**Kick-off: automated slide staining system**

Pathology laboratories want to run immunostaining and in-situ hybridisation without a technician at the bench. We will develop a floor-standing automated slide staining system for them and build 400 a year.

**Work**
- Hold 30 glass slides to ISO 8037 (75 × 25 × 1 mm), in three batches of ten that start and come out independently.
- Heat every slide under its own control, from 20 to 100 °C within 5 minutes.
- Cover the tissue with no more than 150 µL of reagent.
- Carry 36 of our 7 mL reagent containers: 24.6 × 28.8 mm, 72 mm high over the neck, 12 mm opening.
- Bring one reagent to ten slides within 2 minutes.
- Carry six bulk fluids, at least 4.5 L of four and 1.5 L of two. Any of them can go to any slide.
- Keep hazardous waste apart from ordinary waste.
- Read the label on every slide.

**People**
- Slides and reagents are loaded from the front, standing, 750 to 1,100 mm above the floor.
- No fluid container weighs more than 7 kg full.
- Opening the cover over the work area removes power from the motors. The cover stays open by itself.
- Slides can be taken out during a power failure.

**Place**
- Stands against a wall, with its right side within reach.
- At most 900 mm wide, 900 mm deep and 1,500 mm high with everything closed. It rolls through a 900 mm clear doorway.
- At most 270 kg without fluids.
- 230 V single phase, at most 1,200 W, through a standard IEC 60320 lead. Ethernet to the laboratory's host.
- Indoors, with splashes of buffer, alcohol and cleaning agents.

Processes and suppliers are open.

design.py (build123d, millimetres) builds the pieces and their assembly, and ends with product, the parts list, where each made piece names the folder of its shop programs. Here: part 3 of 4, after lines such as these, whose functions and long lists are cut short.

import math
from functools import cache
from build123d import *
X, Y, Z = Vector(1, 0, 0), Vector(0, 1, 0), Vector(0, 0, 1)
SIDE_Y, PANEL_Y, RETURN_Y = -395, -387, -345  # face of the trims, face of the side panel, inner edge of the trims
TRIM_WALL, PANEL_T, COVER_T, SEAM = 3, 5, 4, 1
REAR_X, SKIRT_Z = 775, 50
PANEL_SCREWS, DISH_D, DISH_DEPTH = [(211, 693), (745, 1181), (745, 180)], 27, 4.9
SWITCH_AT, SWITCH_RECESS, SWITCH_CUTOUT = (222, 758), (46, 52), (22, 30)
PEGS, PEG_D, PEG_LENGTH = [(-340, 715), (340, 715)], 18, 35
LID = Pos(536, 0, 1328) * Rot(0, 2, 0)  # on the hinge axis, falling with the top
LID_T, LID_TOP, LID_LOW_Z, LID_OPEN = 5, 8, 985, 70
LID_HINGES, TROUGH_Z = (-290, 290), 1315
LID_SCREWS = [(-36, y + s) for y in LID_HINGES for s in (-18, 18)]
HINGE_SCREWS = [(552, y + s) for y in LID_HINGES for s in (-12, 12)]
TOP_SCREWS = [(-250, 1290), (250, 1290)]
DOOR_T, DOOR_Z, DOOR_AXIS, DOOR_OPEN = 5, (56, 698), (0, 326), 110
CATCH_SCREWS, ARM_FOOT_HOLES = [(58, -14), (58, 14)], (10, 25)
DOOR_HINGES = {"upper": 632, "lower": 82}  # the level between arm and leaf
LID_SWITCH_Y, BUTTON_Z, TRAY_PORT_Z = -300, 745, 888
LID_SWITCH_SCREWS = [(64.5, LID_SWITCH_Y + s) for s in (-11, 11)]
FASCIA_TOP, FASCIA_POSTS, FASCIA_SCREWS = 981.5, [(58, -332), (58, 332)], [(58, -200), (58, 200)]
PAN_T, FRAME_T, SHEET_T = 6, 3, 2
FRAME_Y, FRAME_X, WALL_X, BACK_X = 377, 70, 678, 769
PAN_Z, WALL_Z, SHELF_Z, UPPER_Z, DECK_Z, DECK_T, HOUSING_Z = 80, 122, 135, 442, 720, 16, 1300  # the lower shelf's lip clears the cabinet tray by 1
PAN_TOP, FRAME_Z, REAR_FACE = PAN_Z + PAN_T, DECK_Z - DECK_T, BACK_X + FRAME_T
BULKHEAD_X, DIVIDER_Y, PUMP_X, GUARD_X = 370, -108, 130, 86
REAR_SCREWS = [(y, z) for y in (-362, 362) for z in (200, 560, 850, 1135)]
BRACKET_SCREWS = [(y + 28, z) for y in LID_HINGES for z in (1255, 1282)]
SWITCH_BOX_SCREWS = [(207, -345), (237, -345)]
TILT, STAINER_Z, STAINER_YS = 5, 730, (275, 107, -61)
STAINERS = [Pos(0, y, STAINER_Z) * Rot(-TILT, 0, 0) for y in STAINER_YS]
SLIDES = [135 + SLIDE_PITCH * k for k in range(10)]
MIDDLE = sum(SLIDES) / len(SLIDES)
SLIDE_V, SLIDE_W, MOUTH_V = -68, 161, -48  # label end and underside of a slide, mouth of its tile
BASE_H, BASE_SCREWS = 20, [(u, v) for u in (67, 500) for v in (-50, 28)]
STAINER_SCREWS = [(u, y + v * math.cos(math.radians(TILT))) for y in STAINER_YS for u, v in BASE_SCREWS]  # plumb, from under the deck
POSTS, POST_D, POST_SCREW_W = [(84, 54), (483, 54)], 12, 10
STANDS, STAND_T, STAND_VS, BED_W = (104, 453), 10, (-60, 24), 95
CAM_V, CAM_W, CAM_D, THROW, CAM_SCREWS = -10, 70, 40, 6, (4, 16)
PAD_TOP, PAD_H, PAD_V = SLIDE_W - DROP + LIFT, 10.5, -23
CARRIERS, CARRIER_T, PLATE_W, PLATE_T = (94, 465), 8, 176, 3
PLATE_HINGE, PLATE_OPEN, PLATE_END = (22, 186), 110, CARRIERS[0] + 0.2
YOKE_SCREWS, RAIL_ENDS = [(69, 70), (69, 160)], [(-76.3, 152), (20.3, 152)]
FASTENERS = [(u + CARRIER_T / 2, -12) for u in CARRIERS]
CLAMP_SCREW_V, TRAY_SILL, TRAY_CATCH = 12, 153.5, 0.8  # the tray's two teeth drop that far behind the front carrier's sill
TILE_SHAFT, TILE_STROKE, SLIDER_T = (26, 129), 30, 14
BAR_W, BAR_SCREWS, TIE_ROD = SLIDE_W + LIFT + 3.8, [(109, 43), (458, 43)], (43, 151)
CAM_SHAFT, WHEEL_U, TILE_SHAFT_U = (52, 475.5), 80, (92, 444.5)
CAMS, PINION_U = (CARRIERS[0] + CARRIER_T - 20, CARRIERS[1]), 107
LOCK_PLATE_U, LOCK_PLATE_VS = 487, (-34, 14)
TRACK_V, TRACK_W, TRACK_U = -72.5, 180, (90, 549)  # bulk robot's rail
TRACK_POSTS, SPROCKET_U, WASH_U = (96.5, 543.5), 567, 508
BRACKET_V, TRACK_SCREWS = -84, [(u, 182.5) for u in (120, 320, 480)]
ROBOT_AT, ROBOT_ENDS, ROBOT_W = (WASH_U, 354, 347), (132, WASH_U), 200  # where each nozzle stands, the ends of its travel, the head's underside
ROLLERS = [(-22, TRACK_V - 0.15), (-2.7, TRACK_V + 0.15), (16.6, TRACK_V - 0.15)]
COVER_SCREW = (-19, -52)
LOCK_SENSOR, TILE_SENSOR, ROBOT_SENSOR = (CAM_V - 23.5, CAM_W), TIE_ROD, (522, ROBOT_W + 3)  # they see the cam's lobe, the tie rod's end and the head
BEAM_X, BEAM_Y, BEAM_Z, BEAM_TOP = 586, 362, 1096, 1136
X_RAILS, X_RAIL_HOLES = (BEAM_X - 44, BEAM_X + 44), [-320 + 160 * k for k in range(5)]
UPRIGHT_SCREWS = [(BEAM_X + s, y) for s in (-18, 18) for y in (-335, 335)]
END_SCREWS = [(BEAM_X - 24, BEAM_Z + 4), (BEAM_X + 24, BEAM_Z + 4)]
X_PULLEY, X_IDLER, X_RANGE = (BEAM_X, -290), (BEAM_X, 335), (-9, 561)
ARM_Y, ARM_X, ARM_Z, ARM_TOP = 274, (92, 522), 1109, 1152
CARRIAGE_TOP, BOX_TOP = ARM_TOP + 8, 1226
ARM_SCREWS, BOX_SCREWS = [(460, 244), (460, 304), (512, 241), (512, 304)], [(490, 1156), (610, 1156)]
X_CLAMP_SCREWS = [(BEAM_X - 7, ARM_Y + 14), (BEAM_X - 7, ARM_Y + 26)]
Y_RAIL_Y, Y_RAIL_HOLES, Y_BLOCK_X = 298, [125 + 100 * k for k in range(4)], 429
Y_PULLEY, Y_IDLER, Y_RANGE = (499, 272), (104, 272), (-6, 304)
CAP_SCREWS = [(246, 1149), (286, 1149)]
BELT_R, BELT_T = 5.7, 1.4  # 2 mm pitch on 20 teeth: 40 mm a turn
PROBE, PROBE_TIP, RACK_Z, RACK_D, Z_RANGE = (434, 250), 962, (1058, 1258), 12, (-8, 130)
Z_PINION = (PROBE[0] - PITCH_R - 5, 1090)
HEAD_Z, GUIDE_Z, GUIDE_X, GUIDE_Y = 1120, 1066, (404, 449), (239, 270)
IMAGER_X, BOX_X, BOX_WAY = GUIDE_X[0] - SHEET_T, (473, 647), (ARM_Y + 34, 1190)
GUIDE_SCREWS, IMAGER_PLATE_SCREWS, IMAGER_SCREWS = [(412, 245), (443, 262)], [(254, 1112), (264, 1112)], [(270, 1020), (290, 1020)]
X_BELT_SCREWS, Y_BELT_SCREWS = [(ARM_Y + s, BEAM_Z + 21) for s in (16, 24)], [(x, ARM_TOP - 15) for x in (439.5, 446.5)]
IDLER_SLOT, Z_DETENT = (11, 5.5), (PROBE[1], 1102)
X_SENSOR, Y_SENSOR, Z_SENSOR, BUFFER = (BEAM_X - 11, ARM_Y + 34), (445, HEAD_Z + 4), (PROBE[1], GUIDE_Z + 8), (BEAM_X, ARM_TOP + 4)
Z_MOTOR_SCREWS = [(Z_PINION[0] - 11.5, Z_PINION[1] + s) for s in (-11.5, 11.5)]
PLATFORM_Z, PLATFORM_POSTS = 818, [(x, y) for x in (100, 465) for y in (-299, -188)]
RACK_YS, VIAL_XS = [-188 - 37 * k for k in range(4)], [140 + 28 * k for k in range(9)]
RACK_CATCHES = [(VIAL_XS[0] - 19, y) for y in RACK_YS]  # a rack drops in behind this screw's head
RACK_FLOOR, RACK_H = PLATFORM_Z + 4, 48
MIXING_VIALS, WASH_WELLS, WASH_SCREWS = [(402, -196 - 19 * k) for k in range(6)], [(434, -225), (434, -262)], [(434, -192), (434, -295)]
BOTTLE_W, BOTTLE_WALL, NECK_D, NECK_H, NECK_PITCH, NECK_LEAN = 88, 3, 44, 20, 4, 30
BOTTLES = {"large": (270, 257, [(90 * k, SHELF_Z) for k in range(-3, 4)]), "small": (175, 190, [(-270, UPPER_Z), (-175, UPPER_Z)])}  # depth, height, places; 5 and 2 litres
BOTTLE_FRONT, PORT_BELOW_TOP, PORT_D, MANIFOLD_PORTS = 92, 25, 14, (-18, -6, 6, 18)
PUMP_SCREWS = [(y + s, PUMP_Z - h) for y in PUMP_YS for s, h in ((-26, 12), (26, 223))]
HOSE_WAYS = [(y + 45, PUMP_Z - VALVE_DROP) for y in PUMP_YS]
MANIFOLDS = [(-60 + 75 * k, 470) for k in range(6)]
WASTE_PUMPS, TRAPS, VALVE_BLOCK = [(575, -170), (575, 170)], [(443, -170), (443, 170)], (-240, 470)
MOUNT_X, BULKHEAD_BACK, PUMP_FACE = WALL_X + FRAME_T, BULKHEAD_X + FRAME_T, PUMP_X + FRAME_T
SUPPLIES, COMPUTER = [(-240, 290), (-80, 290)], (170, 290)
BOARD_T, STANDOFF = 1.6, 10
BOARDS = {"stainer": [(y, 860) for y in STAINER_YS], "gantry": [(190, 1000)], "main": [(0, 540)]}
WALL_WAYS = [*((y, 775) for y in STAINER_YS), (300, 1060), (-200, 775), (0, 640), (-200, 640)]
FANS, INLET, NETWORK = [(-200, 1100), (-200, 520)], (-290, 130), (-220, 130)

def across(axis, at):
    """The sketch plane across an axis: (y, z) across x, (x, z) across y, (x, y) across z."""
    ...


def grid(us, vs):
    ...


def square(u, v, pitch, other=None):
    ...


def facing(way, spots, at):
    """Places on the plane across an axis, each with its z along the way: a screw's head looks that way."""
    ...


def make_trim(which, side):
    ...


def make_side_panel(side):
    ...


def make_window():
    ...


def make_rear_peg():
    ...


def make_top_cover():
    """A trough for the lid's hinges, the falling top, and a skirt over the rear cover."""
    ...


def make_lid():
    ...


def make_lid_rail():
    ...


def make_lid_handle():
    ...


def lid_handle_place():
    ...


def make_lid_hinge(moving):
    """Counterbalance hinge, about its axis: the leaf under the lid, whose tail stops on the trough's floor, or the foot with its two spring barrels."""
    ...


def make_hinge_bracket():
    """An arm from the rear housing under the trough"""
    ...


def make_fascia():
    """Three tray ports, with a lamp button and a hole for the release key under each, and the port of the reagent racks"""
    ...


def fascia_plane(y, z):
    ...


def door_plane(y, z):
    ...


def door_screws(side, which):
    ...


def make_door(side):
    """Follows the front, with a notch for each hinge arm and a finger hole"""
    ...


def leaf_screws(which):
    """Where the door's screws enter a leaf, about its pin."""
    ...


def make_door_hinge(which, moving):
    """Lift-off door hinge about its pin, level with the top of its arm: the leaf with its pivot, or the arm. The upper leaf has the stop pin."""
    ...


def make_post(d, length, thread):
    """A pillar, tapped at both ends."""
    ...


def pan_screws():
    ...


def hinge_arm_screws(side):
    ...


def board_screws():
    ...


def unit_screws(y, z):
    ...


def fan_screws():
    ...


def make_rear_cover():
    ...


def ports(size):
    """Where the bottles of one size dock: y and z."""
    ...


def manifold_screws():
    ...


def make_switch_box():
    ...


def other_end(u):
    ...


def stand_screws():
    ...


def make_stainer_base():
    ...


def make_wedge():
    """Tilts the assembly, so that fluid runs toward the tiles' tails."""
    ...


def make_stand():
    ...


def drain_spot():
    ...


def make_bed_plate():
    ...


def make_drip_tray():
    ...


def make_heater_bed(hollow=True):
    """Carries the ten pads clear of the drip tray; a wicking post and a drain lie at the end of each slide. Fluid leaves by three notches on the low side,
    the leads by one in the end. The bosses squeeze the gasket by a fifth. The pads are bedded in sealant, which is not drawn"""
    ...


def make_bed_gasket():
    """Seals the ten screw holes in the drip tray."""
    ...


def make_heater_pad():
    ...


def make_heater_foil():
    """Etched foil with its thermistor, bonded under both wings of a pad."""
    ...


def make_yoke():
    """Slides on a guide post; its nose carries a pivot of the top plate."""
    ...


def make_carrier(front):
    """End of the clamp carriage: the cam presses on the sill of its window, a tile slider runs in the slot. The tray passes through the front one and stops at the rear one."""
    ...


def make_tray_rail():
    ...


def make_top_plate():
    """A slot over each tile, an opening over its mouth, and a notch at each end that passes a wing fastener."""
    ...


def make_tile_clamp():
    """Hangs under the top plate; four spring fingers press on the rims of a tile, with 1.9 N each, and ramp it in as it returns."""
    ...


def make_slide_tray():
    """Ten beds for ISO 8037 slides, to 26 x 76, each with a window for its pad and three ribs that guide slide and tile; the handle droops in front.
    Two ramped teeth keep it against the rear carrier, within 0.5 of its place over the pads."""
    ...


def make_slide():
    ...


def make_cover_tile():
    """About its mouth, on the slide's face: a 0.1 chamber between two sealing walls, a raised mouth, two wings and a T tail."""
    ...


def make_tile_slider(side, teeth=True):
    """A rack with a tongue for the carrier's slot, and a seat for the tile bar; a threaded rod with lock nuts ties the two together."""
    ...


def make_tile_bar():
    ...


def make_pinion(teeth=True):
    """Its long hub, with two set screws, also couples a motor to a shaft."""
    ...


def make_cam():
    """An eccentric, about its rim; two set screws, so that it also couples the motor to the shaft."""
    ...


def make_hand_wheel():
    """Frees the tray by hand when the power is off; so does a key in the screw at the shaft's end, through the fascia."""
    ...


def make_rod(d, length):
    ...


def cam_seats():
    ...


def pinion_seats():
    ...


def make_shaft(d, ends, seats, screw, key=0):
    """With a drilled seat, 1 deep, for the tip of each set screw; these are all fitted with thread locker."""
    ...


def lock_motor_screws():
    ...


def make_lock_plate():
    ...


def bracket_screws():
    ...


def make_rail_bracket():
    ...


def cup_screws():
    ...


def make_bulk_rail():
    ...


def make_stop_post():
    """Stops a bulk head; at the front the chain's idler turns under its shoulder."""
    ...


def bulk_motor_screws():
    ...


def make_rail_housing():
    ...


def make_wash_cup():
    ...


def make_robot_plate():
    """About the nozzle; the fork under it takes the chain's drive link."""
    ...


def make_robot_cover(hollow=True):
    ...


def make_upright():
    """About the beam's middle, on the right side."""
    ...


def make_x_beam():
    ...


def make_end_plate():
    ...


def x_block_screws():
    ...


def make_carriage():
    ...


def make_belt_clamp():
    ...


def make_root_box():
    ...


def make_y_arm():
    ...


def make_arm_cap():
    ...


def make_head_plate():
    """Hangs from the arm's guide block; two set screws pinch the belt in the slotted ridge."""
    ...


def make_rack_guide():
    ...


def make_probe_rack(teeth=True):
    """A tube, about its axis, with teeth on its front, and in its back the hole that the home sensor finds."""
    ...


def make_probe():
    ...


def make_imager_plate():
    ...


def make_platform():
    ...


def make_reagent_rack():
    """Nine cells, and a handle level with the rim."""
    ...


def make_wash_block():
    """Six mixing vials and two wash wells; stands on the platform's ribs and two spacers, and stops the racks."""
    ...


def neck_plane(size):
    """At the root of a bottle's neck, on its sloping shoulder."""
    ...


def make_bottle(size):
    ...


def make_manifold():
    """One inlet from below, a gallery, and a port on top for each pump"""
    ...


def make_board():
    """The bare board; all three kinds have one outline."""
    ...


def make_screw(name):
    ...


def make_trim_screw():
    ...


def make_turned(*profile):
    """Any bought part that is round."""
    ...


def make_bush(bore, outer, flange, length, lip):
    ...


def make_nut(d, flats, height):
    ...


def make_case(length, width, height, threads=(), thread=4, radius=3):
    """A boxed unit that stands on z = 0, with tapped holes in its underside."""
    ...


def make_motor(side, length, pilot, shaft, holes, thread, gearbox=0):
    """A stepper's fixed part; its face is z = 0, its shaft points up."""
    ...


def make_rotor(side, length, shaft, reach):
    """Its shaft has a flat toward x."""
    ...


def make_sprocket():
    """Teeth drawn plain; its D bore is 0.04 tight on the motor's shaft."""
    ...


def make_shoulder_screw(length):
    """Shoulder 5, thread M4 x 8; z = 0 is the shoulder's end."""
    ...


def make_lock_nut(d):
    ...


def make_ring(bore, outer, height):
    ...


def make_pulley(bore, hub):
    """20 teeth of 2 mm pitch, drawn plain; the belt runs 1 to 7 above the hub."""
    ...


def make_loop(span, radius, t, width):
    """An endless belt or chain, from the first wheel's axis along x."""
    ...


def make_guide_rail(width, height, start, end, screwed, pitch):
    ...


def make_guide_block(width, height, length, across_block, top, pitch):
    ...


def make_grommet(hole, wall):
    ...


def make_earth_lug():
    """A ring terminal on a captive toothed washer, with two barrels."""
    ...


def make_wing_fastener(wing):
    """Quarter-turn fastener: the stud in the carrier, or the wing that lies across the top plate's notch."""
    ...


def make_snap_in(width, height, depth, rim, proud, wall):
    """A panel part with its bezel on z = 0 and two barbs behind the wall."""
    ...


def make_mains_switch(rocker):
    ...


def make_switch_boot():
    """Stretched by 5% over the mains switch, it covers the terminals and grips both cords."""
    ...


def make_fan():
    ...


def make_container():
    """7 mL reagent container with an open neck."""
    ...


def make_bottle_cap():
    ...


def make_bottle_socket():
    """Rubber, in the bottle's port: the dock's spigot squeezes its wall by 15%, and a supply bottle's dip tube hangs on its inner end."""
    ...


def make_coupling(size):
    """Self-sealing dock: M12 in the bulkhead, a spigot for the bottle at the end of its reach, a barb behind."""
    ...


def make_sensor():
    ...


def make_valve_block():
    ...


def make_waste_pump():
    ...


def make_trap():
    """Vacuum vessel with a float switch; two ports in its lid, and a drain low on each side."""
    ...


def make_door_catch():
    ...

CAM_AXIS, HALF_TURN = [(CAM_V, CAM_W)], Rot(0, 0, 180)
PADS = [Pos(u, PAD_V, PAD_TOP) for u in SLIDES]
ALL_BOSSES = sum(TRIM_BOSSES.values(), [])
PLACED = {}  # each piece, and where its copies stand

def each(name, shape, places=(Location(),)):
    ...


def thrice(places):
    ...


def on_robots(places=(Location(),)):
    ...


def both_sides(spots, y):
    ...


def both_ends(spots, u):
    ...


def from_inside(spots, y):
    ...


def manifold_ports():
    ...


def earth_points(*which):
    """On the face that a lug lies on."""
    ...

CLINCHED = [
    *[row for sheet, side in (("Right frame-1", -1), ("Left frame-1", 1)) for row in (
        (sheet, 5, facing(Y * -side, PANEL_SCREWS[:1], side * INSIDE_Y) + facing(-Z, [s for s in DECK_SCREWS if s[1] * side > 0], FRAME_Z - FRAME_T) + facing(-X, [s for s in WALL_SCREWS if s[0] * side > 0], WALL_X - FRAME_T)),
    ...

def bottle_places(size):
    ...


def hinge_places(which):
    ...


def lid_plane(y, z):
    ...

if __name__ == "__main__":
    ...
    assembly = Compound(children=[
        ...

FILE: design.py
        *each("Pump screw", make_screw("ISO7380 M4x8"), facing(-X, PUMP_SCREWS, PUMP_X)),  # Pump screw
        *each("Manifold", make_manifold(), [Pos(BULKHEAD_BACK, y, z) for y, z in MANIFOLDS]),  # Manifold
        *each("Gallery plug", make_rod(4, -8), [p for y, z in MANIFOLDS for p in facing(-Y, [(BULKHEAD_BACK + 8, z + 2)], y - 32)]),  # Gallery plug
        *each("Tube fitting", make_turned((0.8, -7.5), (2.4, -7.5), (2.4, -6.3), (3, -6.3), (3, 0), (4.5, 0), (4.5, 9), (0.8, 9)), manifold_ports()),  # Tube fitting
        *each("Waste valves", make_valve_block(), [Pos(BULKHEAD_BACK, *VALVE_BLOCK)]),  # Waste valves
        *each("Manifold screw", make_screw("ISO4762 M4x22"), facing(X, manifold_screws(), BULKHEAD_BACK + 16)),  # Manifold screw
        *each("Short dock", make_coupling("large"), facing(-X, ports("large"), BULKHEAD_X)),  # Short dock
        *each("Long dock", make_coupling("small"), facing(-X, ports("small"), BULKHEAD_X)),  # Long dock
        *each("Dock nut", make_nut(12, 18, 6), facing(X, ports("large") + ports("small"), BULKHEAD_BACK)),  # Dock nut
        *each("Waste pump", make_waste_pump(), facing(Z, WASTE_PUMPS, PAN_TOP)),  # Waste pump
        *each("Waste trap", make_trap(), facing(Z, TRAPS, PAN_TOP)),  # Waste trap
        *each("Waste pump screw", make_screw("ISO7380 M5x12"), facing(-Z, pan_screws(), PAN_Z)),  # Waste pump screw
        *each("Large bottle", make_bottle("large"), bottle_places("large")),  # Large bottle
        *each("Small bottle", make_bottle("small"), bottle_places("small")),  # Small bottle
        *each("Bottle cap", make_bottle_cap(), [p * neck_plane(size).offset(NECK_H).location for size in BOTTLES for p in bottle_places(size)]),  # Bottle cap
        *each("Bottle socket", make_bottle_socket(), [p for size, (depth, *_) in BOTTLES.items() for p in facing(X, ports(size), BOTTLE_FRONT + depth)]),  # Bottle socket
        # electrics
        *each("Power supply", make_case(127, 250, 41, unit_screws(0, 0)), facing(X, SUPPLIES, MOUNT_X)),  # Power supply
        *each("Computer", make_case(150, 220, 55, unit_screws(0, 0)), facing(X, [COMPUTER], MOUNT_X)),  # Computer
        *each("Supply screw", make_screw("ISO7380 M4x8"), facing(-X, [s for unit in (*SUPPLIES, COMPUTER) for s in unit_screws(*unit)], WALL_X)),  # Supply screw
        *each("Earth stud", make_rod(4, 12), [p * Pos(0, 0, -t) for p, t in zip(earth_points("housing", "cover", "switch box"), (FRAME_T, FRAME_T, SHEET_T))]),  # Earth stud
        *each("Earth lug", make_earth_lug(), earth_points()),  # Earth lug
        *each("Earth nut", make_nut(4, 7, 3.2), [p * Pos(0, 0, 1.5) for p in earth_points("housing", "cover", "switch box")]),  # Earth nut
        *each("Earth screw", make_screw("ISO7380 M4x8"), [p * Pos(0, 0, 1.5) for p in earth_points("deck", "pan")]),  # Earth screw
        *each("Wall grommet", make_grommet(50, FRAME_T), facing(X, WALL_WAYS, WALL_X)),  # Wall grommet
        *each("Hose grommet", make_grommet(22, FRAME_T), facing(X, HOSE_WAYS, PUMP_X)),  # Hose grommet
        *each("Box grommet", make_grommet(22, 1.5), facing(-X, [BOX_WAY], BOX_X[0] + 1.5)),  # Box grommet
        *each("Standoff", make_turned((1.5, 0), (2.1, 0), (2.1, STANDOFF), (1.5, STANDOFF)), facing(X, board_screws(), WALL_X)),  # Standoff
        *each("Stainer board", make_board(), facing(X, BOARDS["stainer"], WALL_X + STANDOFF)),  # Stainer board
        *each("Gantry board", make_board(), facing(X, BOARDS["gantry"], WALL_X + STANDOFF)),  # Gantry board
        *each("Main board", make_board(), facing(X, BOARDS["main"], WALL_X + STANDOFF)),  # Main board
        *each("Board screw", make_screw("ISO7380 M3x6"), facing(X, board_screws(), WALL_X + STANDOFF + BOARD_T)),  # Board screw
        *each("Switch box", make_switch_box()),  # Switch box
        *each("Switch box screw", make_screw("ISO7380 M4x8"), facing(Z, SWITCH_BOX_SCREWS, DECK_Z + SHEET_T)),  # Switch box screw
        *each("Mains switch", make_mains_switch(False), facing(-Y, [SWITCH_AT], -FRAME_Y)),  # Mains switch
        *each("Switch rocker", make_mains_switch(True), facing(-Y, [SWITCH_AT], -FRAME_Y)),  # Switch rocker
        *each("Switch boot", make_switch_boot(), facing(-Y, [SWITCH_AT], -FRAME_Y)),  # Switch boot
        *each("Rear cover", make_rear_cover()),  # Rear cover
        *each("Rear screw", make_screw("ISO7380 M4x10"), facing(X, REAR_SCREWS, REAR_FACE)),  # Rear screw
        *each("Fan", make_fan(), facing(-X, FANS, BACK_X)),  # Fan
        *each("Fan screw", make_screw("ISO7380 M4x10"), facing(X, fan_screws(), REAR_FACE)),  # Fan screw
        *each("Mains inlet", make_snap_in(47.2, 27.7, 50, 2.5, 2.5, FRAME_T), facing(X, [INLET], REAR_FACE)),  # Mains inlet
        *each("Network socket", make_snap_in(15, 19.4, 30, 2.5, 2, FRAME_T), facing(X, [NETWORK], REAR_FACE)),  # Network socket
        *each("Rear peg", make_rear_peg(), facing(X, PEGS, REAR_FACE)),  # Rear peg
        *each("Peg screw", make_screw("ISO7380 M6x16"), facing(-X, PEGS, BACK_X)),  # Peg screw
        # staining assemblies
        *each("Wedge", make_wedge(), thrice([Pos(u, 0, 0) for u, _ in BASE_SCREWS[::2]])),  # Wedge
        *each("Stainer base", make_stainer_base(), STAINERS),  # Stainer base
        *each("Base screw", make_screw("ISO7380 M5x40"), facing(-Z, STAINER_SCREWS, FRAME_Z)),  # Base screw
        *each("Guide post", make_rod(POST_D, 192), thrice(facing(Z, POSTS, 0))),  # Guide post
        *each("Post set screw", make_screw("ISO4026 M5x6"), thrice(facing(Y, [(u, POST_SCREW_W) for u, _ in POSTS], POSTS[0][1] + POST_D / 2 + 6))),  # Post set screw
        *each("Lift spring", make_turned((6.75, 0), (8.25, 0), (8.25, 30), (6.75, 30)), thrice(facing(Z, POSTS, BASE_H))),  # Lift spring
        *each("Stand", make_stand(), thrice([Pos(u, 0, 0) for u in STANDS])),  # Stand
        *each("Stand screw", make_screw("ISO4762 M4x30"), thrice(facing(-Z, stand_screws(), 0))),  # Stand screw
        *each("Cam bush", make_bush(8.05, 10.05, 15, STAND_T, 1.8), thrice(facing(-X, CAM_AXIS, STANDS[0]) + facing(X, CAM_AXIS, other_end(STANDS[0])))),  # Cam bush
        *each("Bed plate", make_bed_plate(), STAINERS),  # Bed plate
        *each("Bed screw", make_screw("ISO7380 M4x12"), thrice(facing(Z, stand_screws(), BED_W + 5))),  # Bed screw
        *each("Drip tray", make_drip_tray(), thrice([Pos(MIDDLE, 0, BED_W + 5)])),  # Drip tray
        *each("Drain fitting", make_turned((2, -18), (2.8, -18), (2.8, -8), (4, -8), (4, 0), (6.5, 0), (6.5, 1), (2, 1)), thrice([Pos(*drain_spot(), BED_W + 7)])),  # Drain fitting
        *each("Drain nut", make_nut(8, 13, 4), thrice(facing(-Z, [drain_spot()], BED_W + 5))),  # Drain nut
        *each("Bed gasket", make_bed_gasket(), STAINERS),  # Bed gasket
        *each("Heater bed", make_heater_bed(), STAINERS),  # Heater bed
        *each("Heater pad", make_heater_pad(), thrice(PADS)),  # Heater pad
        *each("Heater foil", make_heater_foil(), thrice(PADS)),  # Heater foil
        *each("Pad screw", make_screw("ISO4762 M4x50"), thrice(facing(-Z, [(u, PAD_V) for u in SLIDES], BED_W))),  # Pad screw
        *each("Front carrier", make_carrier(True), thrice([Pos(CARRIERS[0], 0, 0)])),  # Front carrier
        *each("Rear carrier", make_carrier(False), thrice([Pos(CARRIERS[1], 0, 0)])),  # Rear carrier
        *each("Yoke", make_yoke(), thrice([Pos(u, 0, 0) for u, _ in POSTS])),  # Yoke
        *each("Yoke screw", make_screw("ISO4762 M4x25"), thrice(both_ends(YOKE_SCREWS, POSTS[0][0] - 10))),  # Yoke screw
        *each("Tray rail", make_tray_rail(), thrice([Pos(MIDDLE, RAIL_ENDS[0][0], 0) * Rot(0, 0, 180), Pos(MIDDLE, RAIL_ENDS[1][0], 0)])),  # Tray rail
        *each("Tray rail screw", make_screw("ISO7380 M4x16"), thrice(both_ends(RAIL_ENDS, CARRIERS[0]))),  # Tray rail screw
        *each("Top plate", make_top_plate(), STAINERS),  # Top plate
        *each("Pivot screw", make_shoulder_screw(25), thrice(both_ends([PLATE_HINGE], PLATE_END))),  # Pivot screw
        *each("Fastener stud", make_wing_fastener(False), thrice(facing(Z, FASTENERS, PLATE_W))),  # Fastener stud
        *each("Fastener wing", make_wing_fastener(True), thrice(facing(Z, FASTENERS, PLATE_W))),  # Fastener wing
        *each("Tile clamp", make_tile_clamp(), thrice([Pos(u, 0, PLATE_W) for u in SLIDES])),  # Tile clamp
        *each("Clamp screw", make_screw("TAPPING 2.9x9.5"), thrice(facing(Z, [(u, CLAMP_SCREW_V) for u in SLIDES], PLATE_W + PLATE_T))),  # Clamp screw
        *each("Cam shaft", make_shaft(8, CAM_SHAFT, cam_seats(), 4, 5), thrice([p * HALF_TURN for p in facing(X, CAM_AXIS, 0)])),  # Cam shaft
        *each("Release screw", make_screw("ISO4762 M5x10"), thrice(facing(-X, CAM_AXIS, CAM_SHAFT[0]))),  # Release screw
        *each("Lock cam", make_cam(), thrice([p for u in CAMS for p in facing(X, [(CAM_V, CAM_W + THROW)], u)])),  # Lock cam
        *each("Cam set screw", make_screw("ISO4026 M4x8"), thrice(facing(-Y, [(u + s, CAM_W) for u in CAMS for s in CAM_SCREWS], CAM_V - 11))),  # Cam set screw
        *each("Hand wheel", make_hand_wheel(), thrice([p * HALF_TURN for p in facing(-X, CAM_AXIS, WHEEL_U)])),  # Hand wheel
        *each("Wheel set screw", make_screw("ISO4026 M4x12"), thrice(facing(-Y, [(cam_seats()[0], CAM_W)], CAM_V - 15))),  # Wheel set screw
        *each("Lock plate", make_lock_plate(), STAINERS),  # Lock plate
        *each("Lock plate screw", make_screw("ISO4762 M4x30"), thrice(facing(-Z, [(LOCK_PLATE_U + 4, v) for v in LOCK_PLATE_VS], 0))),  # Lock plate screw
        *each("Lock motor", make_motor(42, 75, 22, 8, square(0, 0, 19.8), 3, 35), thrice(facing(-X, CAM_AXIS, LOCK_PLATE_U + 8))),  # Lock motor
        *each("Lock rotor", make_rotor(42, 75, 8, 19), thrice([p * HALF_TURN for p in facing(-X, CAM_AXIS, LOCK_PLATE_U + 8)])),  # Lock rotor
        *each("Lock motor screw", make_screw("ISO7380 M3x12"), thrice(facing(-X, lock_motor_screws(), LOCK_PLATE_U))),  # Lock motor screw
        *each("Front slider", make_tile_slider(1), thrice([Pos(CARRIERS[0] + CARRIER_T + 0.1, 0, 0)])),  # Front slider
        *each("Rear slider", make_tile_slider(-1), thrice([Pos(CARRIERS[1] - 0.1, 0, 0)])),  # Rear slider
        *each("Tile bar", make_tile_bar(), STAINERS),  # Tile bar
        *each("Bar screw", make_screw("ISO7380 M4x14"), thrice(facing(Z, BAR_SCREWS, BAR_W + 6))),  # Bar screw
        *each("Tie rod", make_rod(4, -362), thrice(facing(X, [TIE_ROD], CARRIERS[1] - 0.2))),  # Tie rod
        *each("Tie rod nut", make_nut(4, 7, 3.2), thrice(facing(X, [TIE_ROD], CARRIERS[0] + CARRIER_T + 0.1 + SLIDER_T) + facing(-X, [TIE_ROD], CARRIERS[1] - 0.1 - SLIDER_T))),  # Tie rod nut
        *each("Tile shaft", make_shaft(5, TILE_SHAFT_U, pinion_seats(), 3), thrice(facing(X, [TILE_SHAFT], 0))),  # Tile shaft
        *each("Tile bush", make_bush(5.05, 7.05, 11, CARRIER_T, 1), thrice(facing(-X, [TILE_SHAFT], CARRIERS[0]))),  # Tile bush
        *each("Tile pinion", make_pinion(), thrice(facing(X, [TILE_SHAFT], PINION_U) + facing(-X, [TILE_SHAFT], other_end(PINION_U)))),  # Tile pinion
        *each("Pinion set screw", make_screw("ISO4026 M3x4"), thrice(facing(Y, [(u, TILE_SHAFT[1]) for u in pinion_seats()], TILE_SHAFT[0] + 5.5) + facing(Y, [(other_end(PINION_U + 12), TILE_SHAFT[1])], TILE_SHAFT[0] + 6))),  # Pinion set screw
        *each("Tile motor", make_motor(28, 50, 0, 5, [(-10, 0), (10, 0)], 3, 22), thrice(facing(-X, [TILE_SHAFT], other_end(CARRIERS[0])))),  # Tile motor
        *each("Tile rotor", make_rotor(28, 50, 5, 28), thrice(facing(-X, [TILE_SHAFT], other_end(CARRIERS[0])))),  # Tile rotor
        *each("Tile motor screw", make_screw("ISO7380 M3x12"), thrice(facing(-X, [(TILE_SHAFT[0] + s, TILE_SHAFT[1]) for s in (-10, 10)], CARRIERS[1]))),  # Tile motor screw
        *each("Lock sensor", make_sensor(), thrice(facing(-X, [LOCK_SENSOR], LOCK_PLATE_U - 1))),  # Lock sensor
        *each("Tile sensor", make_sensor(), thrice(facing(-X, [TILE_SENSOR], CARRIERS[1] + 0.5))),  # Tile sensor
        *each("Slide tray", make_slide_tray(), STAINERS),  # Slide tray
        *each("Slide", make_slide(), thrice([Pos(u, SLIDE_V, SLIDE_W) for u in SLIDES])),  # Slide
        *each("Cover tile", make_cover_tile(), thrice([Pos(u, MOUTH_V, SLIDE_W + 1) for u in SLIDES])),  # Cover tile
        # bulk robots
        *each("Rail bracket", make_rail_bracket(), STAINERS),  # Rail bracket
        *each("Rail bracket screw", make_screw("ISO7380 M4x10"), thrice(facing(-Y, bracket_screws(), BRACKET_V - SHEET_T))),  # Rail bracket screw
        *each("Bulk rail", make_bulk_rail(), STAINERS),  # Bulk rail
        *each("Bulk rail screw", make_screw("ISO7380 M3x8"), thrice(facing(-Y, TRACK_SCREWS, BRACKET_V - SHEET_T))),  # Bulk rail screw
        *each("Rail housing", make_rail_housing(), STAINERS),  # Rail housing
        *each("Stop post", make_stop_post(), thrice(facing(Z, [(u, TRACK_V) for u in TRACK_POSTS], TRACK_W + 5))),  # Stop post
        *each("Front post screw", make_screw("ISO4762 M3x25"), thrice(facing(Z, [(TRACK_POSTS[0], TRACK_V)], TRACK_W + 24.0))),  # Front post screw
        *each("Rear post screw", make_screw("ISO4762 M3x30"), thrice(facing(Z, [(TRACK_POSTS[1], TRACK_V)], TRACK_W + 24.0))),  # Rear post screw
        *each("Chain idler", make_turned((2.55, 0), (4.5, 0), (4.5, 7), (2.55, 7)), thrice([Pos(TRACK_POSTS[0], TRACK_V, TRACK_W + 5.1)])),  # Chain idler
        *each("Chain sprocket", make_sprocket(), thrice([Pos(SPROCKET_U, TRACK_V, TRACK_W + 5.5)])),  # Chain sprocket
        *each("Drive chain", make_loop(SPROCKET_U - TRACK_POSTS[0], 4.5, 2, 5), thrice([Pos(TRACK_POSTS[0], TRACK_V, TRACK_W + 6.2)])),  # Drive chain
        *each("Robot motor", make_motor(28, 50, 22, 5, square(0, 0, 23), 2.5), thrice([Pos(SPROCKET_U, TRACK_V, TRACK_W - 6)])),  # Robot motor
        *each("Robot rotor", make_rotor(28, 50, 5, 18), thrice([Pos(SPROCKET_U, TRACK_V, TRACK_W - 6)])),  # Robot rotor
        *each("Robot motor screw", make_screw("ISO4762 M2.5x30"), thrice(facing(Z, bulk_motor_screws(), TRACK_W + 19))),  # Robot motor screw
        *each("Robot sensor", make_sensor(), thrice(facing(Y, [ROBOT_SENSOR], BRACKET_V))),  # Robot sensor
        *each("Sensor nut", make_nut(5, 8, 2.7), thrice(facing(X, [LOCK_SENSOR], LOCK_PLATE_U + 8) + facing(X, [TILE_SENSOR], other_end(CARRIERS[0])) + facing(-Y, [ROBOT_SENSOR], BRACKET_V - SHEET_T))),  # Sensor nut
        *each("Wash cup", make_wash_cup(), STAINERS),  # Wash cup
        *each("Cup screw", make_screw("ISO4762 M3x25"), thrice(facing(-Z, cup_screws(), TRACK_W - 20))),  # Cup screw
        *each("Hose barb", make_turned((1.5, 8), (3, 8), (3, 0), (4, 0), (4, -4), (2.2, -4), (2.2, -13), (1.5, -13)), thrice([Pos(WASH_U, MOUTH_V, TRACK_W - 20)]) + facing(Z, WASH_WELLS, RACK_FLOOR + 7)),  # Hose barb
        *each("Robot plate", make_robot_plate(), on_robots()),  # Robot plate
        *each("Track roller", make_turned((0, -6.5), (8.3, -6.5), (9.5, -5.2), (9.5, -3.8), (8.3, -2.5), (3, -2.5), (3, 0), (1.5, 0), (1.5, 5), (0, 5)), on_robots(facing(Z, ROLLERS, ROBOT_W))),  # Track roller
        *each("Nozzle", make_turned((0.5, -24), (0.8, -24), (0.8, -6), (3, -6), (3, 0), (4, 0), (4, 8), (0.5, 8)), on_robots([Pos(0, MOUTH_V, ROBOT_W + 6)])),  # Nozzle
        *each("Robot cover", make_robot_cover(), on_robots()),  # Robot cover
        *each("Robot cover screw", make_screw("ISO7380 M3x16"), on_robots(facing(Z, [COVER_SCREW], ROBOT_W + 18))),  # Robot cover screw
        # reagent platform
        *each("Platform post", make_post(16, PLATFORM_Z - DECK_Z, 5), facing(Z, PLATFORM_POSTS, DECK_Z)),  # Platform post
        *each("Post foot screw", make_screw("ISO7380 M5x25"), facing(-Z, PLATFORM_POSTS, FRAME_Z)),  # Post foot screw
        *each("Platform", make_platform()),  # Platform
        *each("Platform screw", make_screw("ISO7380 M5x12"), facing(Z, PLATFORM_POSTS, RACK_FLOOR)),  # Platform screw
        *each("Wash block", make_wash_block()),  # Wash block
        *each("Wash block spacer", make_ring(5.3, 10, 7), facing(Z, WASH_SCREWS, RACK_FLOOR)),  # Wash block spacer
        *each("Wash block screw", make_screw("ISO4762 M5x22"), facing(-Z, WASH_SCREWS, PLATFORM_Z)),  # Wash block screw
        *each("Rack catch", make_screw("ISO7380 M4x6"), facing(Z, RACK_CATCHES, RACK_FLOOR)),  # Rack catch
        *each("Mixing vial", make_turned((0, 0), (5.5, 0), (5.5, 38), (4.7, 38), (4.7, 1), (0, 1)), facing(Z, MIXING_VIALS, RACK_FLOOR + 20)),  # Mixing vial
        *each("Reagent rack", make_reagent_rack(), [Pos(0, y, RACK_FLOOR) for y in RACK_YS]),  # Reagent rack
        *each("Reagent container", make_container(), [Pos(x, y, RACK_FLOOR + 2) for y in RACK_YS for x in VIAL_XS]),  # Reagent container
        # gantry
        *each("Upright", make_upright(), [Pos(BEAM_X, 0, 0), Pos(BEAM_X, 0, 0) * Rot(0, 0, 180)]),  # Upright
        *each("Upright screw", make_screw("ISO4762 M6x20"), facing(Z, UPRIGHT_SCREWS, DECK_Z + 5)),  # Upright screw
        *each("X beam", make_x_beam()),  # X beam
        *each("Beam screw", make_screw("ISO4762 M6x20"), facing(Z, UPRIGHT_SCREWS, BEAM_Z + 8)),  # Beam screw
        *each("Beam nut", make_lock_nut(6), facing(-Z, UPRIGHT_SCREWS, BEAM_Z - 5)),  # Beam nut
        *each("End plate", make_end_plate(), [Pos(0, BEAM_Y, 0), Pos(0, -BEAM_Y - 5, 0)]),  # End plate
        *each("End plate screw", make_screw("ISO7380 M4x16"), both_sides(END_SCREWS, BEAM_Y + 5)),  # End plate screw
        *each("Buffer", make_turned((0, -5), (2, -5), (2, 0), (6, 0), (6, 25), (0, 25)), facing(-Y, [BUFFER], BEAM_Y) + facing(Y, [BUFFER], -BEAM_Y)),  # Buffer
        *each("X sensor", make_sensor(), facing(Z, [X_SENSOR], BEAM_Z + 17.2)),  # X sensor
        *each("X rail", make_guide_rail(15, 10, -350, 350, X_RAIL_HOLES, 40), [Pos(x, 0, BEAM_TOP) * Rot(0, 0, 90) for x in X_RAILS]),  # X rail
        *each("X block", make_guide_block(15, 10, 58.8, 32, 16, 25), [Pos(x, ARM_Y, BEAM_TOP) * Rot(0, 0, 90) for x in X_RAILS]),  # X block
        *each("X rail screw", make_screw("ISO4762 M3x10"), facing(Z, grid(X_RAILS, X_RAIL_HOLES), BEAM_TOP + 5.5)),  # X rail screw
        *each("X motor", make_motor(42, 72, 22, 5, square(0, 0, 31), 3), facing(Z, [X_PULLEY], BEAM_Z)),  # X motor

        *each("X rotor", make_rotor(42, 72, 5, 25), facing(Z, [X_PULLEY], BEAM_Z)),  # X rotor
        *each("X motor screw", make_screw("ISO4762 M3x12"), facing(Z, square(*X_PULLEY, 31), BEAM_Z + 8)),  # X motor screw
        *each("X pulley", make_pulley(5, 8), facing(Z, [X_PULLEY], BEAM_Z + 9.3)),  # X pulley
        *each("X pulley screw", make_screw("ISO4026 M3x4"), facing(X, [(X_PULLEY[1], BEAM_Z + 13.3)], BEAM_X + 6)),  # X pulley screw
        *each("X idler", make_pulley(5.1, 9.3), facing(Z, [X_IDLER], BEAM_Z + 8)),  # X idler
        *each("X idler screw", make_screw("ISO4762 M5x32"), facing(Z, [X_IDLER], BEAM_Z + 25.3)),  # X idler screw
        *each("X belt", make_loop(X_IDLER[1] - X_PULLEY[1], BELT_R, BELT_T, 6), [Pos(*X_PULLEY, BEAM_Z + 18.3) * Rot(0, 0, 90)]),  # X belt
        *each("Carriage", make_carriage()),  # Carriage
        *each("X block screw", make_screw("ISO4762 M3x12"), facing(Z, x_block_screws(), CARRIAGE_TOP)),  # X block screw
        *each("Belt clamp", make_belt_clamp()),  # Belt clamp
        *each("Belt clamp screw", make_screw("ISO4762 M3x16"), facing(Z, X_CLAMP_SCREWS, CARRIAGE_TOP)),  # Belt clamp screw
        *each("X belt screw", make_screw("ISO4026 M3x4"), facing(-X, X_BELT_SCREWS, BEAM_X - BELT_R - BELT_T - 4)),  # X belt screw
        *each("Root box", make_root_box()),  # Root box
        *each("Root box screw", make_screw("ISO7380 M3x8"), facing(-Y, BOX_SCREWS, ARM_Y - 50) + facing(Y, BOX_SCREWS, ARM_Y + 54)),  # Root box screw
        *each("Y arm", make_y_arm()),  # Y arm
        *each("Arm screw", make_screw("ISO4762 M5x14"), facing(Z, ARM_SCREWS[:1] + ARM_SCREWS[2:], CARRIAGE_TOP)),  # Arm screw
        *each("Arm stop screw", make_screw("ISO4762 M5x20"), facing(Z, ARM_SCREWS[1:2], CARRIAGE_TOP)),  # Arm stop screw
        *each("Arm cap", make_arm_cap()),  # Arm cap
        *each("Arm cap screw", make_screw("ISO7380 M3x10"), facing(-X, CAP_SCREWS, ARM_X[0] - 2)),  # Arm cap screw
        *each("Y sensor", make_sensor(), facing(-Y, [Y_SENSOR], ARM_Y + 38.2)),  # Y sensor
        *each("Gantry sensor nut", make_nut(5, 8, 2.7), facing(-Z, [X_SENSOR], BEAM_Z) + facing(Y, [Y_SENSOR], ARM_Y + 42) + facing(X, [Z_SENSOR], GUIDE_X[1])),  # Gantry sensor nut
        *each("Y rail", make_guide_rail(12, 8, 95, 457, Y_RAIL_HOLES, 25), facing(-Z, [(0, Y_RAIL_Y)], ARM_TOP - 6)),  # Y rail
        *each("Y block", make_guide_block(12, 8, 45, 27, 13, 20), facing(-Z, [(Y_BLOCK_X, Y_RAIL_Y)], ARM_TOP - 6)),  # Y block
        *each("Y rail screw", make_screw("ISO4762 M3x8"), facing(-Z, [(x, Y_RAIL_Y) for x in Y_RAIL_HOLES], ARM_TOP - 9.5)),  # Y rail screw
        *each("Y motor", make_motor(42, 60, 22, 5, square(0, 0, 31), 3), facing(-Z, [Y_PULLEY], CARRIAGE_TOP)),  # Y motor
        *each("Y rotor", make_rotor(42, 60, 5, 26), facing(-Z, [Y_PULLEY], CARRIAGE_TOP)),  # Y rotor
        *each("Y motor screw", make_screw("ISO4762 M3x18"), facing(-Z, square(*Y_PULLEY, 31), ARM_TOP - 6)),  # Y motor screw
        *each("Y pulley", make_pulley(5, 8), facing(-Z, [Y_PULLEY], ARM_TOP - 3)),  # Y pulley
        *each("Y pulley screw", make_screw("ISO4026 M3x4"), facing(X, [(Y_PULLEY[1], ARM_TOP - 7)], Y_PULLEY[0] + 6)),  # Y pulley screw
        *each("Y idler", make_pulley(5.1, 5), facing(-Z, [Y_IDLER], ARM_TOP - 6)),  # Y idler
        *each("Y idler screw", make_screw("ISO7380 M5x25"), facing(-Z, [Y_IDLER], ARM_TOP - 19)),  # Y idler screw
        *each("Idler nut", make_lock_nut(5), facing(-Z, [X_IDLER], BEAM_Z) + facing(Z, [Y_IDLER], ARM_TOP)),  # Idler nut
        *each("Y belt", make_loop(Y_PULLEY[0] - Y_IDLER[0], BELT_R, BELT_T, 6), [Pos(*Y_IDLER, ARM_TOP - 18)]),  # Y belt
        *each("Head plate", make_head_plate()),  # Head plate
        *each("Y block screw", make_screw("ISO4762 M3x16"), facing(-Z, square(Y_BLOCK_X, Y_RAIL_Y, 20), HEAD_Z)),  # Y block screw
        *each("Y belt screw", make_screw("ISO4026 M3x4"), facing(-Y, Y_BELT_SCREWS, Y_PULLEY[1] + BELT_R - 4)),  # Y belt screw
        *each("Rack guide", make_rack_guide()),  # Rack guide
        *each("Guide screw", make_screw("ISO4762 M3x16"), facing(Z, GUIDE_SCREWS, HEAD_Z + 8)),  # Guide screw
        *each("Z sensor", make_sensor(), facing(-X, [Z_SENSOR], PROBE[0] + 6.6)),  # Z sensor
        *each("Rack plunger", make_turned((0, -9), (0.6, -9), (1.2, -8.2), (2, -8.2), (2, 0), (0, 0)), facing(X, [Z_DETENT], GUIDE_X[1])),  # Rack plunger
        *each("Z motor", make_motor(28, 50, 22, 5, square(0, 0, 23), 2.5), facing(-Y, [Z_PINION], GUIDE_Y[1])),  # Z motor
        *each("Z rotor", make_rotor(28, 50, 5, 23), facing(-Y, [Z_PINION], GUIDE_Y[1])),  # Z rotor
        *each("Z motor screw", make_screw("ISO4762 M2.5x35"), facing(-Y, Z_MOTOR_SCREWS, GUIDE_Y[0])),  # Z motor screw
        *each("Z pinion", make_pinion(), facing(Y, [Z_PINION], PROBE[1] - 4.5)),  # Z pinion
        *each("Z pinion screw", make_screw("ISO4026 M3x4"), facing(X, [(PROBE[1] + 7.5, Z_PINION[1])], Z_PINION[0] + 6)),  # Z pinion screw
        *each("Probe rack", make_probe_rack(), [Pos(*PROBE, 0)]),  # Probe rack
        *each("Probe fitting", make_turned((1, -7), (2.5, -7), (2.5, 0), (7, 0), (7, 10), (5, 12), (1, 12)), facing(-Z, [PROBE], RACK_Z[0]) + facing(Z, [PROBE], RACK_Z[1])),  # Probe fitting
        *each("Probe", make_probe(), [Pos(*PROBE, 0)]),  # Probe
        *each("Imager plate", make_imager_plate()),  # Imager plate
        *each("Imager plate screw", make_screw("ISO7380 M3x8"), facing(-X, IMAGER_PLATE_SCREWS, IMAGER_X)),  # Imager plate screw
        *each("Imager", make_case(30, 50, 40, [(-10, 0), (10, 0)], 3), facing(X, [(280, 1020)], GUIDE_X[0])),  # Imager
        *each("Imager screw", make_screw("ISO7380 M3x8"), facing(-X, IMAGER_SCREWS, IMAGER_X)),  # Imager screw
        # covers
        *each("Right lower trim", make_trim("lower", -1)),  # Right lower trim
        *each("Right upper trim", make_trim("upper", -1)),  # Right upper trim
        *each("Right top rail", make_trim("rail", -1)),  # Right top rail
        *each("Right band", make_trim("band", -1)),  # Right band
        *each("Right panel", make_side_panel(-1)),  # Right panel
        *each("Left lower trim", make_trim("lower", 1)),  # Left lower trim
        *each("Left upper trim", make_trim("upper", 1)),  # Left upper trim
        *each("Left top rail", make_trim("rail", 1)),  # Left top rail
        *each("Left band", make_trim("band", 1)),  # Left band
        *each("Left panel", make_side_panel(1)),  # Left panel
        *each("Window", make_window(), [Pos(0, PANEL_Y, 0), Pos(0, -PANEL_Y - PANEL_T, 0)]),  # Window
        *each("Trim screw", make_trim_screw(), from_inside(ALL_BOSSES, -PANEL_Y - PANEL_T)),  # Trim screw
        *each("Panel screw", make_screw("ISO7380 M5x12"), both_sides(PANEL_SCREWS, -PANEL_Y - DISH_DEPTH)),  # Panel screw
        *each("Hinge bracket", make_hinge_bracket(), [Pos(0, y - LID_HINGES[0], 0) for y in LID_HINGES]),  # Hinge bracket
        *each("Bracket screw", make_screw("ISO7380 M5x10"), facing(-X, BRACKET_SCREWS, WALL_X - FRAME_T)),  # Bracket screw
        *each("Top cover", make_top_cover()),  # Top cover
        *each("Top cover screw", make_screw("ISO7380 M4x10"), facing(X, TOP_SCREWS, REAR_X + 1)),  # Top cover screw
        *each("Hinge foot", make_lid_hinge(False), [Pos(LID.position + Y * y) for y in LID_HINGES]),  # Hinge foot
        *each("Hinge leaf", make_lid_hinge(True), [LID * Pos(0, y, 0) for y in LID_HINGES]),  # Hinge leaf
        *each("Hinge screw", make_screw("ISO7380 M5x14"), facing(Z, HINGE_SCREWS, TROUGH_Z + 4)),  # Hinge screw
        *each("Lid", make_lid(), [LID]),  # Lid
        *each("Lid rail", make_lid_rail(), [LID]),  # Lid rail
        *each("Lid screw", make_screw("ISO7380 M4x14"), [LID * p for p in facing(-Z, LID_SCREWS, -1)]),  # Lid screw
        *each("Lid handle", make_lid_handle(), [lid_handle_place()]),  # Lid handle
        *each("Lid magnet", make_case(30, 10, 5, radius=1), [lid_plane(LID_SWITCH_Y, LID_LOW_Z + 21).offset(-LID_T - 5).location]),  # Lid magnet
        *each("Lid switch", make_case(11, 36, 26, [(0, -11), (0, 11)], 3, 1), [Pos(LID_SWITCH_SCREWS[0][0], LID_SWITCH_Y, FASCIA_TOP)]),  # Lid switch
        *each("Lid switch screw", make_screw("ISO7380 M3x10"), facing(-Z, LID_SWITCH_SCREWS, FASCIA_TOP - COVER_T)),  # Lid switch screw
        *each("Fascia", make_fascia()),  # Fascia
        *each("Fascia post", make_post(12, FASCIA_TOP - COVER_T - DECK_Z, 5), facing(Z, FASCIA_POSTS, DECK_Z)),  # Fascia post
        *each("Fascia screw", make_screw("ISO7380 M4x10"), facing(-Z, FASCIA_SCREWS, FRAME_Z - COVER_T)),  # Fascia screw
        *each("Fascia foot screw", make_screw("ISO7380 M5x30"), facing(-Z, FASCIA_POSTS, FRAME_Z - COVER_T)),  # Fascia foot screw
        *each("Fascia top screw", make_screw("ISO7380 M5x12"), facing(Z, FASCIA_POSTS, FASCIA_TOP)),  # Fascia top screw
        *each("Tray button", make_turned((0, -22), (8, -22), (8, 0), (9.5, 0), (9.5, 2), (7, 3), (0, 3)), [fascia_plane(y, BUTTON_Z).location for y in STAINER_YS]),  # Tray button
        *each("Button nut", make_nut(16, 19, 3), [fascia_plane(y, BUTTON_Z).offset(-COVER_T - 3).location for y in STAINER_YS]),  # Button nut
        *each("Door catch", make_door_catch()),  # Door catch
        *each("Catch screw", make_screw("ISO7380 M4x20"), facing(-Z, CATCH_SCREWS, FRAME_Z - COVER_T - 10)),  # Catch screw
        *each("Right door", make_door(-1)),  # Right door
        *each("Left door", make_door(1)),  # Left door
        *each("Door strike", make_case(20, 12, 1, radius=1), [door_plane(y, 690).offset(-DOOR_T - 1).location for y in (-16, 16)]),  # Door strike
        *each("Upper hinge arm", make_door_hinge("upper", False), hinge_places("upper")),  # Upper hinge arm
        *each("Upper hinge leaf", make_door_hinge("upper", True), hinge_places("upper")),  # Upper hinge leaf
        *each("Lower hinge arm", make_door_hinge("lower", False), hinge_places("lower")),  # Lower hinge arm
        *each("Lower hinge leaf", make_door_hinge("lower", True), hinge_places("lower")),  # Lower hinge leaf
        *each("Door screw", make_screw("ISO7380 M4x12"), [p.location * Rot(180, 0, 0) for side in (-1, 1) for which in DOOR_HINGES for p in door_screws(side, which)]),  # Door screw
        *each("Hinge arm screw", make_screw("ISO7380 M4x14"), facing(-X, hinge_arm_screws(-1) + hinge_arm_screws(1), FRAME_X - 8)),  # Hinge arm screw
    ])

    # ============================================================ the product
    CREAM, CREAM_PAINT, SILVER, TINTED = "#dcdac6 plastic", "#dcdac6 paint", "#a4a5a8 paint", "#3c3858 clear"
    WHITE, BLACK, PEEK, STAINLESS, ALUMINIUM, ANODISED = "white plastic", "black plastic", "#c8b490 plastic", "stainless steel", "aluminium", "black anodised"
    PUMP, ROCKER = "syringe pump actuator with stepper motors, 24 V 20 W, 60 mm stroke, 8-port rotary selector valve, RS-485", "lit double-pole mains rocker switch 250 V 16 A"
    X_MOTOR, Y_MOTOR = "size 17 stepper motor 0.65 N m 1.5 A with encoder", "size 17 stepper motor 0.44 N m 1.2 A with encoder"
    SMALL_MOTOR, SENSOR = "size 11 stepper motor 0.17 N m 0.7 A", "inductive home sensor M5, 24 V, 1.5 mm on all metals"
    LOCK_MOTOR, TILE_MOTOR = "size 17 geared stepper motor 27:1, 3 N m 1 A", "size 11 geared stepper motor 27:1, 0.8 N m 0.7 A"
    PULLEY, IDLER, LID_HINGE = "toothed pulley 2 mm pitch, 20 teeth, bore 5", "toothed idler 20 teeth on two ball bearings", "counterbalance torque hinge, spring 5.5 N m, friction 3 N m, with a stop tail"
    WING = "quarter-turn wing fastener with a spring detent, stud M4"
    PITCH = {2.5: 0.45, 3: 0.5, 4: 0.7, 5: 0.8, 16: 1}

    def male(d, pitch, start, end):
        return [{"male": True, "d": d, "pitch": pitch, "from": [0, 0, start], "to": [0, 0, end]}]

    def female(d, spots, start, end, axis="z"):
        return [{"male": False, "d": d, "pitch": PITCH[d], "from": across(axis, start).from_local_coords(Vector(*s)), "to": across(axis, end).from_local_coords(Vector(*s))} for s in spots]

    def leaf_threads(which):
        return [{"male": False, "d": 4, "pitch": 0.7, "from": p.origin, "to": p.offset(9).origin} for p in leaf_screws(which)]

    def made(folder, material, finish, **more):
        return {"folder": folder, "material": material, "finish": finish, **more}

    def bought(name, **more):
        return {"bought": name, **more}

    def screws(name):
        return {"bought": name, "finish": STAINLESS}

    def names(pieces, k=0, of=1):
        """The copies of these pieces; with k and of, those of one among several like assemblies."""
        return [f"{p}-{n + 1}" for p in pieces.split(", ") for share in [len(PLACED[p]) // of] for n in range(k * share, (k + 1) * share)]

    def put(copies, way=None, travel=0):
        copies = names(copies) if isinstance(copies, str) and copies[0] != "@" else [copies] if isinstance(copies, str) else copies
        return {"put": copies, **({"from": way, "travel": travel} if way else {})}

    def drive(pieces, k=0, of=1, travel=None, sign=1):
        """Screws go in along their own axes, those that point one way in one step."""
        steps = {}
        for copy in names(pieces, k, of):
            piece, _, n = copy.rpartition("-")
            way = tuple(round(c * sign, 6) + 0 for c in Plane(PLACED[piece][int(n) - 1]).z_dir)
            steps.setdefault(way, []).append(copy)
        reach = travel or max(float(pieces_of[p]["bought"].split("x")[-1]) for p in pieces.split(", ")) + 3
        return [put(copies, way, reach) for way, copies in steps.items()]

    def group(name, *steps):
        return {"group": name, "steps": [s for step in steps for s in (step if isinstance(step, list) else [step])]}

    inserts = {}  # each sheet, and the nuts and studs that are pressed into it
    for d, piece in ((5, "Large clinch nut"), (4, "Small clinch nut")):
        sheets = [sheet for sheet, size, places in CLINCHED if size == d for _ in places]
        for sheet, copy, place in zip(sheets, names(piece), PLACED[piece]):
            inserts.setdefault(sheet, []).append((copy, Plane(place).z_dir))
    for sheet, copy, place in zip(("Rear housing-1", "Rear cover-1", "Switch box-1"), names("Earth stud"), PLACED["Earth stud"]):
        inserts.setdefault(sheet, []).append((copy, -Plane(place).z_dir))

    def clinch(sheet):
        """A sheet, then its inserts."""
        steps = {}
        for copy, way in inserts[sheet]:
            steps.setdefault(tuple(round(c, 6) + 0 for c in way), []).append(copy)
        return [put([sheet]), *(put(copies, way, 14) for way, copies in steps.items())]

    def fit(sheet, way, travel):
        return [group(sheet.lower(), clinch(sheet)), put(f"@{sheet.lower()}", way, travel)]

    def pairs(first, second, how):
        return [[a, second[n * len(second) // len(first)], how] for n, a in enumerate(first)]

    pieces_of = {
        "Base pan": made("base_pan", "mild steel S235", CREAM_PAINT),
        "Castor": bought("swivel castor 60 mm, 100 kg, with brake, stem M12", finish="dark grey plastic", grams=380, threads=male(12, 1.75, 17, 0)),
        "Castor nut": bought("ISO4032 M12"),
        "Right frame": made("right_frame", "steel DC01", CREAM_PAINT),
        "Left frame": made("left_frame", "steel DC01", CREAM_PAINT),
        "Lower shelf": made("lower_shelf", "stainless steel 304", STAINLESS),
        "Upper shelf": made("upper_shelf", "stainless steel 304", STAINLESS),
        "Divider": made("divider", "stainless steel 304", STAINLESS),
        "Bulkhead": made("bulkhead", "stainless steel 304", STAINLESS),
        "Pump panel": made("pump_panel", "stainless steel 304", STAINLESS),
        "Pump guard": made("pump_guard", "stainless steel 304", STAINLESS),
        "Large clinch nut": bought("CLINCH M5"),
        "Small clinch nut": bought("CLINCH M4"),
        "Right frame screw": screws("ISO7380 M5x10"),
        "Left frame screw": screws("ISO7380 M5x10"),
        "Divider screw": screws("ISO7380 M5x10"),
        "Rear housing": made("rear_housing", "steel DC01", CREAM_PAINT),
        "Housing screw": screws("ISO7380 M5x10"),
        "Deck": made("deck", "aluminium 6061-T6", ALUMINIUM),
        "Deck screw": screws("ISO7380 M5x22"),
        "Cabinet tray": made("cabinet_tray", "PP", WHITE),
        "Pump body": bought(PUMP, finish="black paint", grams=1900, threads=female(4, [(-26, -12), (26, -223)], 0, 8, "x")),
        "Syringe barrel": bought(PUMP, finish="clear", material="glass", grams=11),
        "Pump plunger": bought(PUMP, finish=STAINLESS, grams=45),
        "Valve rotor": bought(PUMP, finish=WHITE, grams=14),
        "Pump screw": screws("ISO7380 M4x8"),
        "Manifold": made("manifold", "PP", WHITE),
        "Gallery plug": bought("self-sealing PEEK plug M4 x 8", finish=PEEK, threads=male(4, 0.7, 0, -8)),
        "Tube fitting": bought("flangeless tube fitting M6 with ferrule", finish=PEEK, threads=male(6, 1, 0, -6.3)),
        "Waste valves": bought("three 3-way solenoid valves on a manifold, 24 V 3 W each", finish=BLACK, grams=260),
        "Manifold screw": screws("ISO4762 M4x22"),
        "Short dock": bought("self-sealing bottle coupling, M12", finish=WHITE, threads=male(12, 1.75, 0, -10)),
        "Long dock": bought("self-sealing bottle coupling, M12, long", finish=WHITE, threads=male(12, 1.75, 0, -10)),
        "Dock nut": bought("ISO4035 M12"),
        "Waste pump": bought("diaphragm pump for air and liquid 24 V 30 W, on rubber mounts", finish="grey paint", grams=2400, threads=female(5, [(-60, 0), (60, 0)], 0, 8)),
        "Waste trap": bought("vacuum trap vessel 1 L with float switch", finish=WHITE, grams=750, threads=female(5, [(0, -30), (0, 30)], 0, 8)),
        "Waste pump screw": screws("ISO7380 M5x12"),
        "Large bottle": made("large_bottle", "HDPE", WHITE),
        "Small bottle": made("small_bottle", "HDPE", WHITE),
        "Bottle cap": bought("vented screw cap, 44 mm", finish="#3c64a8 plastic", material="PP"),
        "Bottle socket": bought("rubber socket for an 8 mm spigot, in a 14 mm hole", finish="black rubber", material="rubber FKM"),
        "Power supply": bought("enclosed power supply 230 V to 24 V, 500 W, with fan", finish=ALUMINIUM, grams=1700, threads=female(4, unit_screws(0, 0), 0, 8)),
        "Computer": bought("fanless control computer 24 V 25 W, Ethernet and RS-485", finish="black paint", grams=2200, threads=female(4, unit_screws(0, 0), 0, 8)),
        "Supply screw": screws("ISO7380 M4x8"),
        "Earth stud": bought("STUD M4x12"),
        "Earth lug": bought("earth lug M4 with toothed lock washer", finish="brass"),
        "Earth nut": bought("ISO4032 M4"),
        "Earth screw": screws("ISO7380 M4x8"),
        "Wall grommet": bought("rubber grommet for a 50 mm hole", finish="black rubber", material="rubber EPDM"),
        "Hose grommet": bought("rubber grommet for a 22 mm hole in 3 mm", finish="black rubber", material="rubber EPDM"),
        "Box grommet": bought("rubber grommet for a 22 mm hole in 1.5 mm", finish="black rubber", material="rubber EPDM"),
        "Standoff": bought("STANDOFF M3x10"),
        "Stainer board": made("stainer_board", "FR4", "green plastic"),
        "Gantry board": made("gantry_board", "FR4", "green plastic"),
        "Main board": made("main_board", "FR4", "green plastic"),
        "Board screw": screws("ISO7380 M3x6"),
        "Switch box": made("switch_box", "steel DC01", CREAM_PAINT),
        "Switch box screw": screws("ISO7380 M4x8"),
        "Mains switch": bought(ROCKER, finish=BLACK),
        "Switch rocker": bought(ROCKER, finish="#8c2a20 plastic"),
        "Switch boot": bought("insulating terminal boot for a rocker switch", finish="black rubber", material="rubber EPDM"),
        "Rear cover": made("rear_cover", "steel DC01", CREAM_PAINT),
        "Rear screw": screws("ISO7380 M4x10"),
        "Fan": bought("fan 120 mm 24 V 4 W", finish=BLACK, grams=170, threads=female(4, square(0, 0, 105), 0, 12)),
        "Fan screw": screws("ISO7380 M4x10"),
        "Mains inlet": bought("IEC 60320 C14 inlet with filter and two fuses, 250 V 10 A", finish=BLACK),
        "Network socket": bought("RJ45 panel coupler", finish=BLACK),
        "Rear peg": made("rear_peg", "acetal (POM)", BLACK),
        "Peg screw": screws("ISO7380 M6x16"),
        "Wedge": made("wedge", "aluminium 6061-T6", ALUMINIUM),
        "Stainer base": made("stainer_base", "aluminium A356", "grey paint"),
        "Base screw": screws("ISO7380 M5x40"),
        "Guide post": bought("hardened and ground stainless shaft 12 h6 x 192", finish=STAINLESS, material="stainless steel 420"),
        "Post set screw": screws("ISO4026 M5x6"),
        "Lift spring": made("lift_spring", "stainless steel 304", STAINLESS),
        "Stand": made("stand", "stainless steel 304", STAINLESS),
        "Stand screw": screws("ISO4762 M4x30"),
        "Cam bush": bought("flanged polymer bush 8 x 10 x 10", finish=BLACK, material="acetal (POM)"),
        "Bed plate": made("bed_plate", "stainless steel 304", STAINLESS),
        "Bed screw": screws("ISO7380 M4x12"),
        "Drip tray": made("drip_tray", "PP", WHITE),
        "Drain fitting": bought("PP bulkhead hose fitting M8 with a sealing lip", finish=WHITE, material="PP", threads=male(8, 1.25, 0, -8)),
        "Drain nut": bought("ISO4035 M8"),
        "Bed gasket": made("bed_gasket", "rubber FKM", "black rubber"),
        "Heater bed": made("heater_bed", "PPS-GF40", "dark grey plastic"),
        "Heater pad": made("heater_pad", "aluminium 6063-T6", "dark grey PTFE"),
        "Heater foil": bought("polyimide foil heater 24 V 15 W with thermistor and thermal fuse", finish="#c87820 plastic"),
        "Pad screw": screws("ISO4762 M4x50"),
        "Front carrier": made("front_carrier", "aluminium 6061-T6", ALUMINIUM),
        "Rear carrier": made("rear_carrier", "aluminium 6061-T6", ALUMINIUM),
        "Yoke": made("yoke", "aluminium 6061-T6", ALUMINIUM),
        "Yoke screw": screws("ISO4762 M4x25"),
        "Tray rail": made("tray_rail", "aluminium 6063-T6", ALUMINIUM),
        "Tray rail screw": screws("ISO7380 M4x16"),
        "Top plate": made("top_plate", "aluminium 6063-T6", ALUMINIUM),
        "Pivot screw": bought("shoulder screw 5 x 25, M4, with locking patch", finish=STAINLESS, material="stainless steel 303", threads=male(4, 0.7, 0, -8)),
        "Fastener stud": bought(WING, finish=STAINLESS, material="stainless steel 304", threads=male(4, 0.7, 0, -5.5)),
        "Fastener wing": bought(WING, finish=STAINLESS, material="stainless steel 304"),
        "Tile clamp": made("tile_clamp", "PPS-GF40", BLACK, flexible=True),
        "Clamp screw": screws("TAPPING 2.9x9.5"),
        "Cam shaft": made("cam_shaft", "stainless steel 303", STAINLESS),
        "Release screw": screws("ISO4762 M5x10"),
        "Lock cam": made("lock_cam", "brass C360", "brass"),
        "Cam set screw": screws("ISO4026 M4x8"),
        "Hand wheel": made("hand_wheel", "acetal (POM)", BLACK),
        "Wheel set screw": screws("ISO4026 M4x12"),
        "Lock plate": made("lock_plate", "aluminium 6061-T6", ALUMINIUM),
        "Lock plate screw": screws("ISO4762 M4x30"),
        "Lock motor": bought(LOCK_MOTOR, finish="black paint", grams=470, threads=female(3, square(0, 0, 19.8), 0, -6)),
        "Lock rotor": bought(LOCK_MOTOR, finish=STAINLESS, grams=120),
        "Lock motor screw": screws("ISO7380 M3x12"),
        "Front slider": made("front_slider", "acetal (POM)", WHITE),
        "Rear slider": made("rear_slider", "acetal (POM)", WHITE),
        "Tile bar": made("tile_bar", "aluminium 6063-T6", ALUMINIUM),
        "Bar screw": screws("ISO7380 M4x14"),
        "Tie rod": bought("ROD M4x362", finish=STAINLESS),
        "Tie rod nut": bought("ISO4032 M4"),
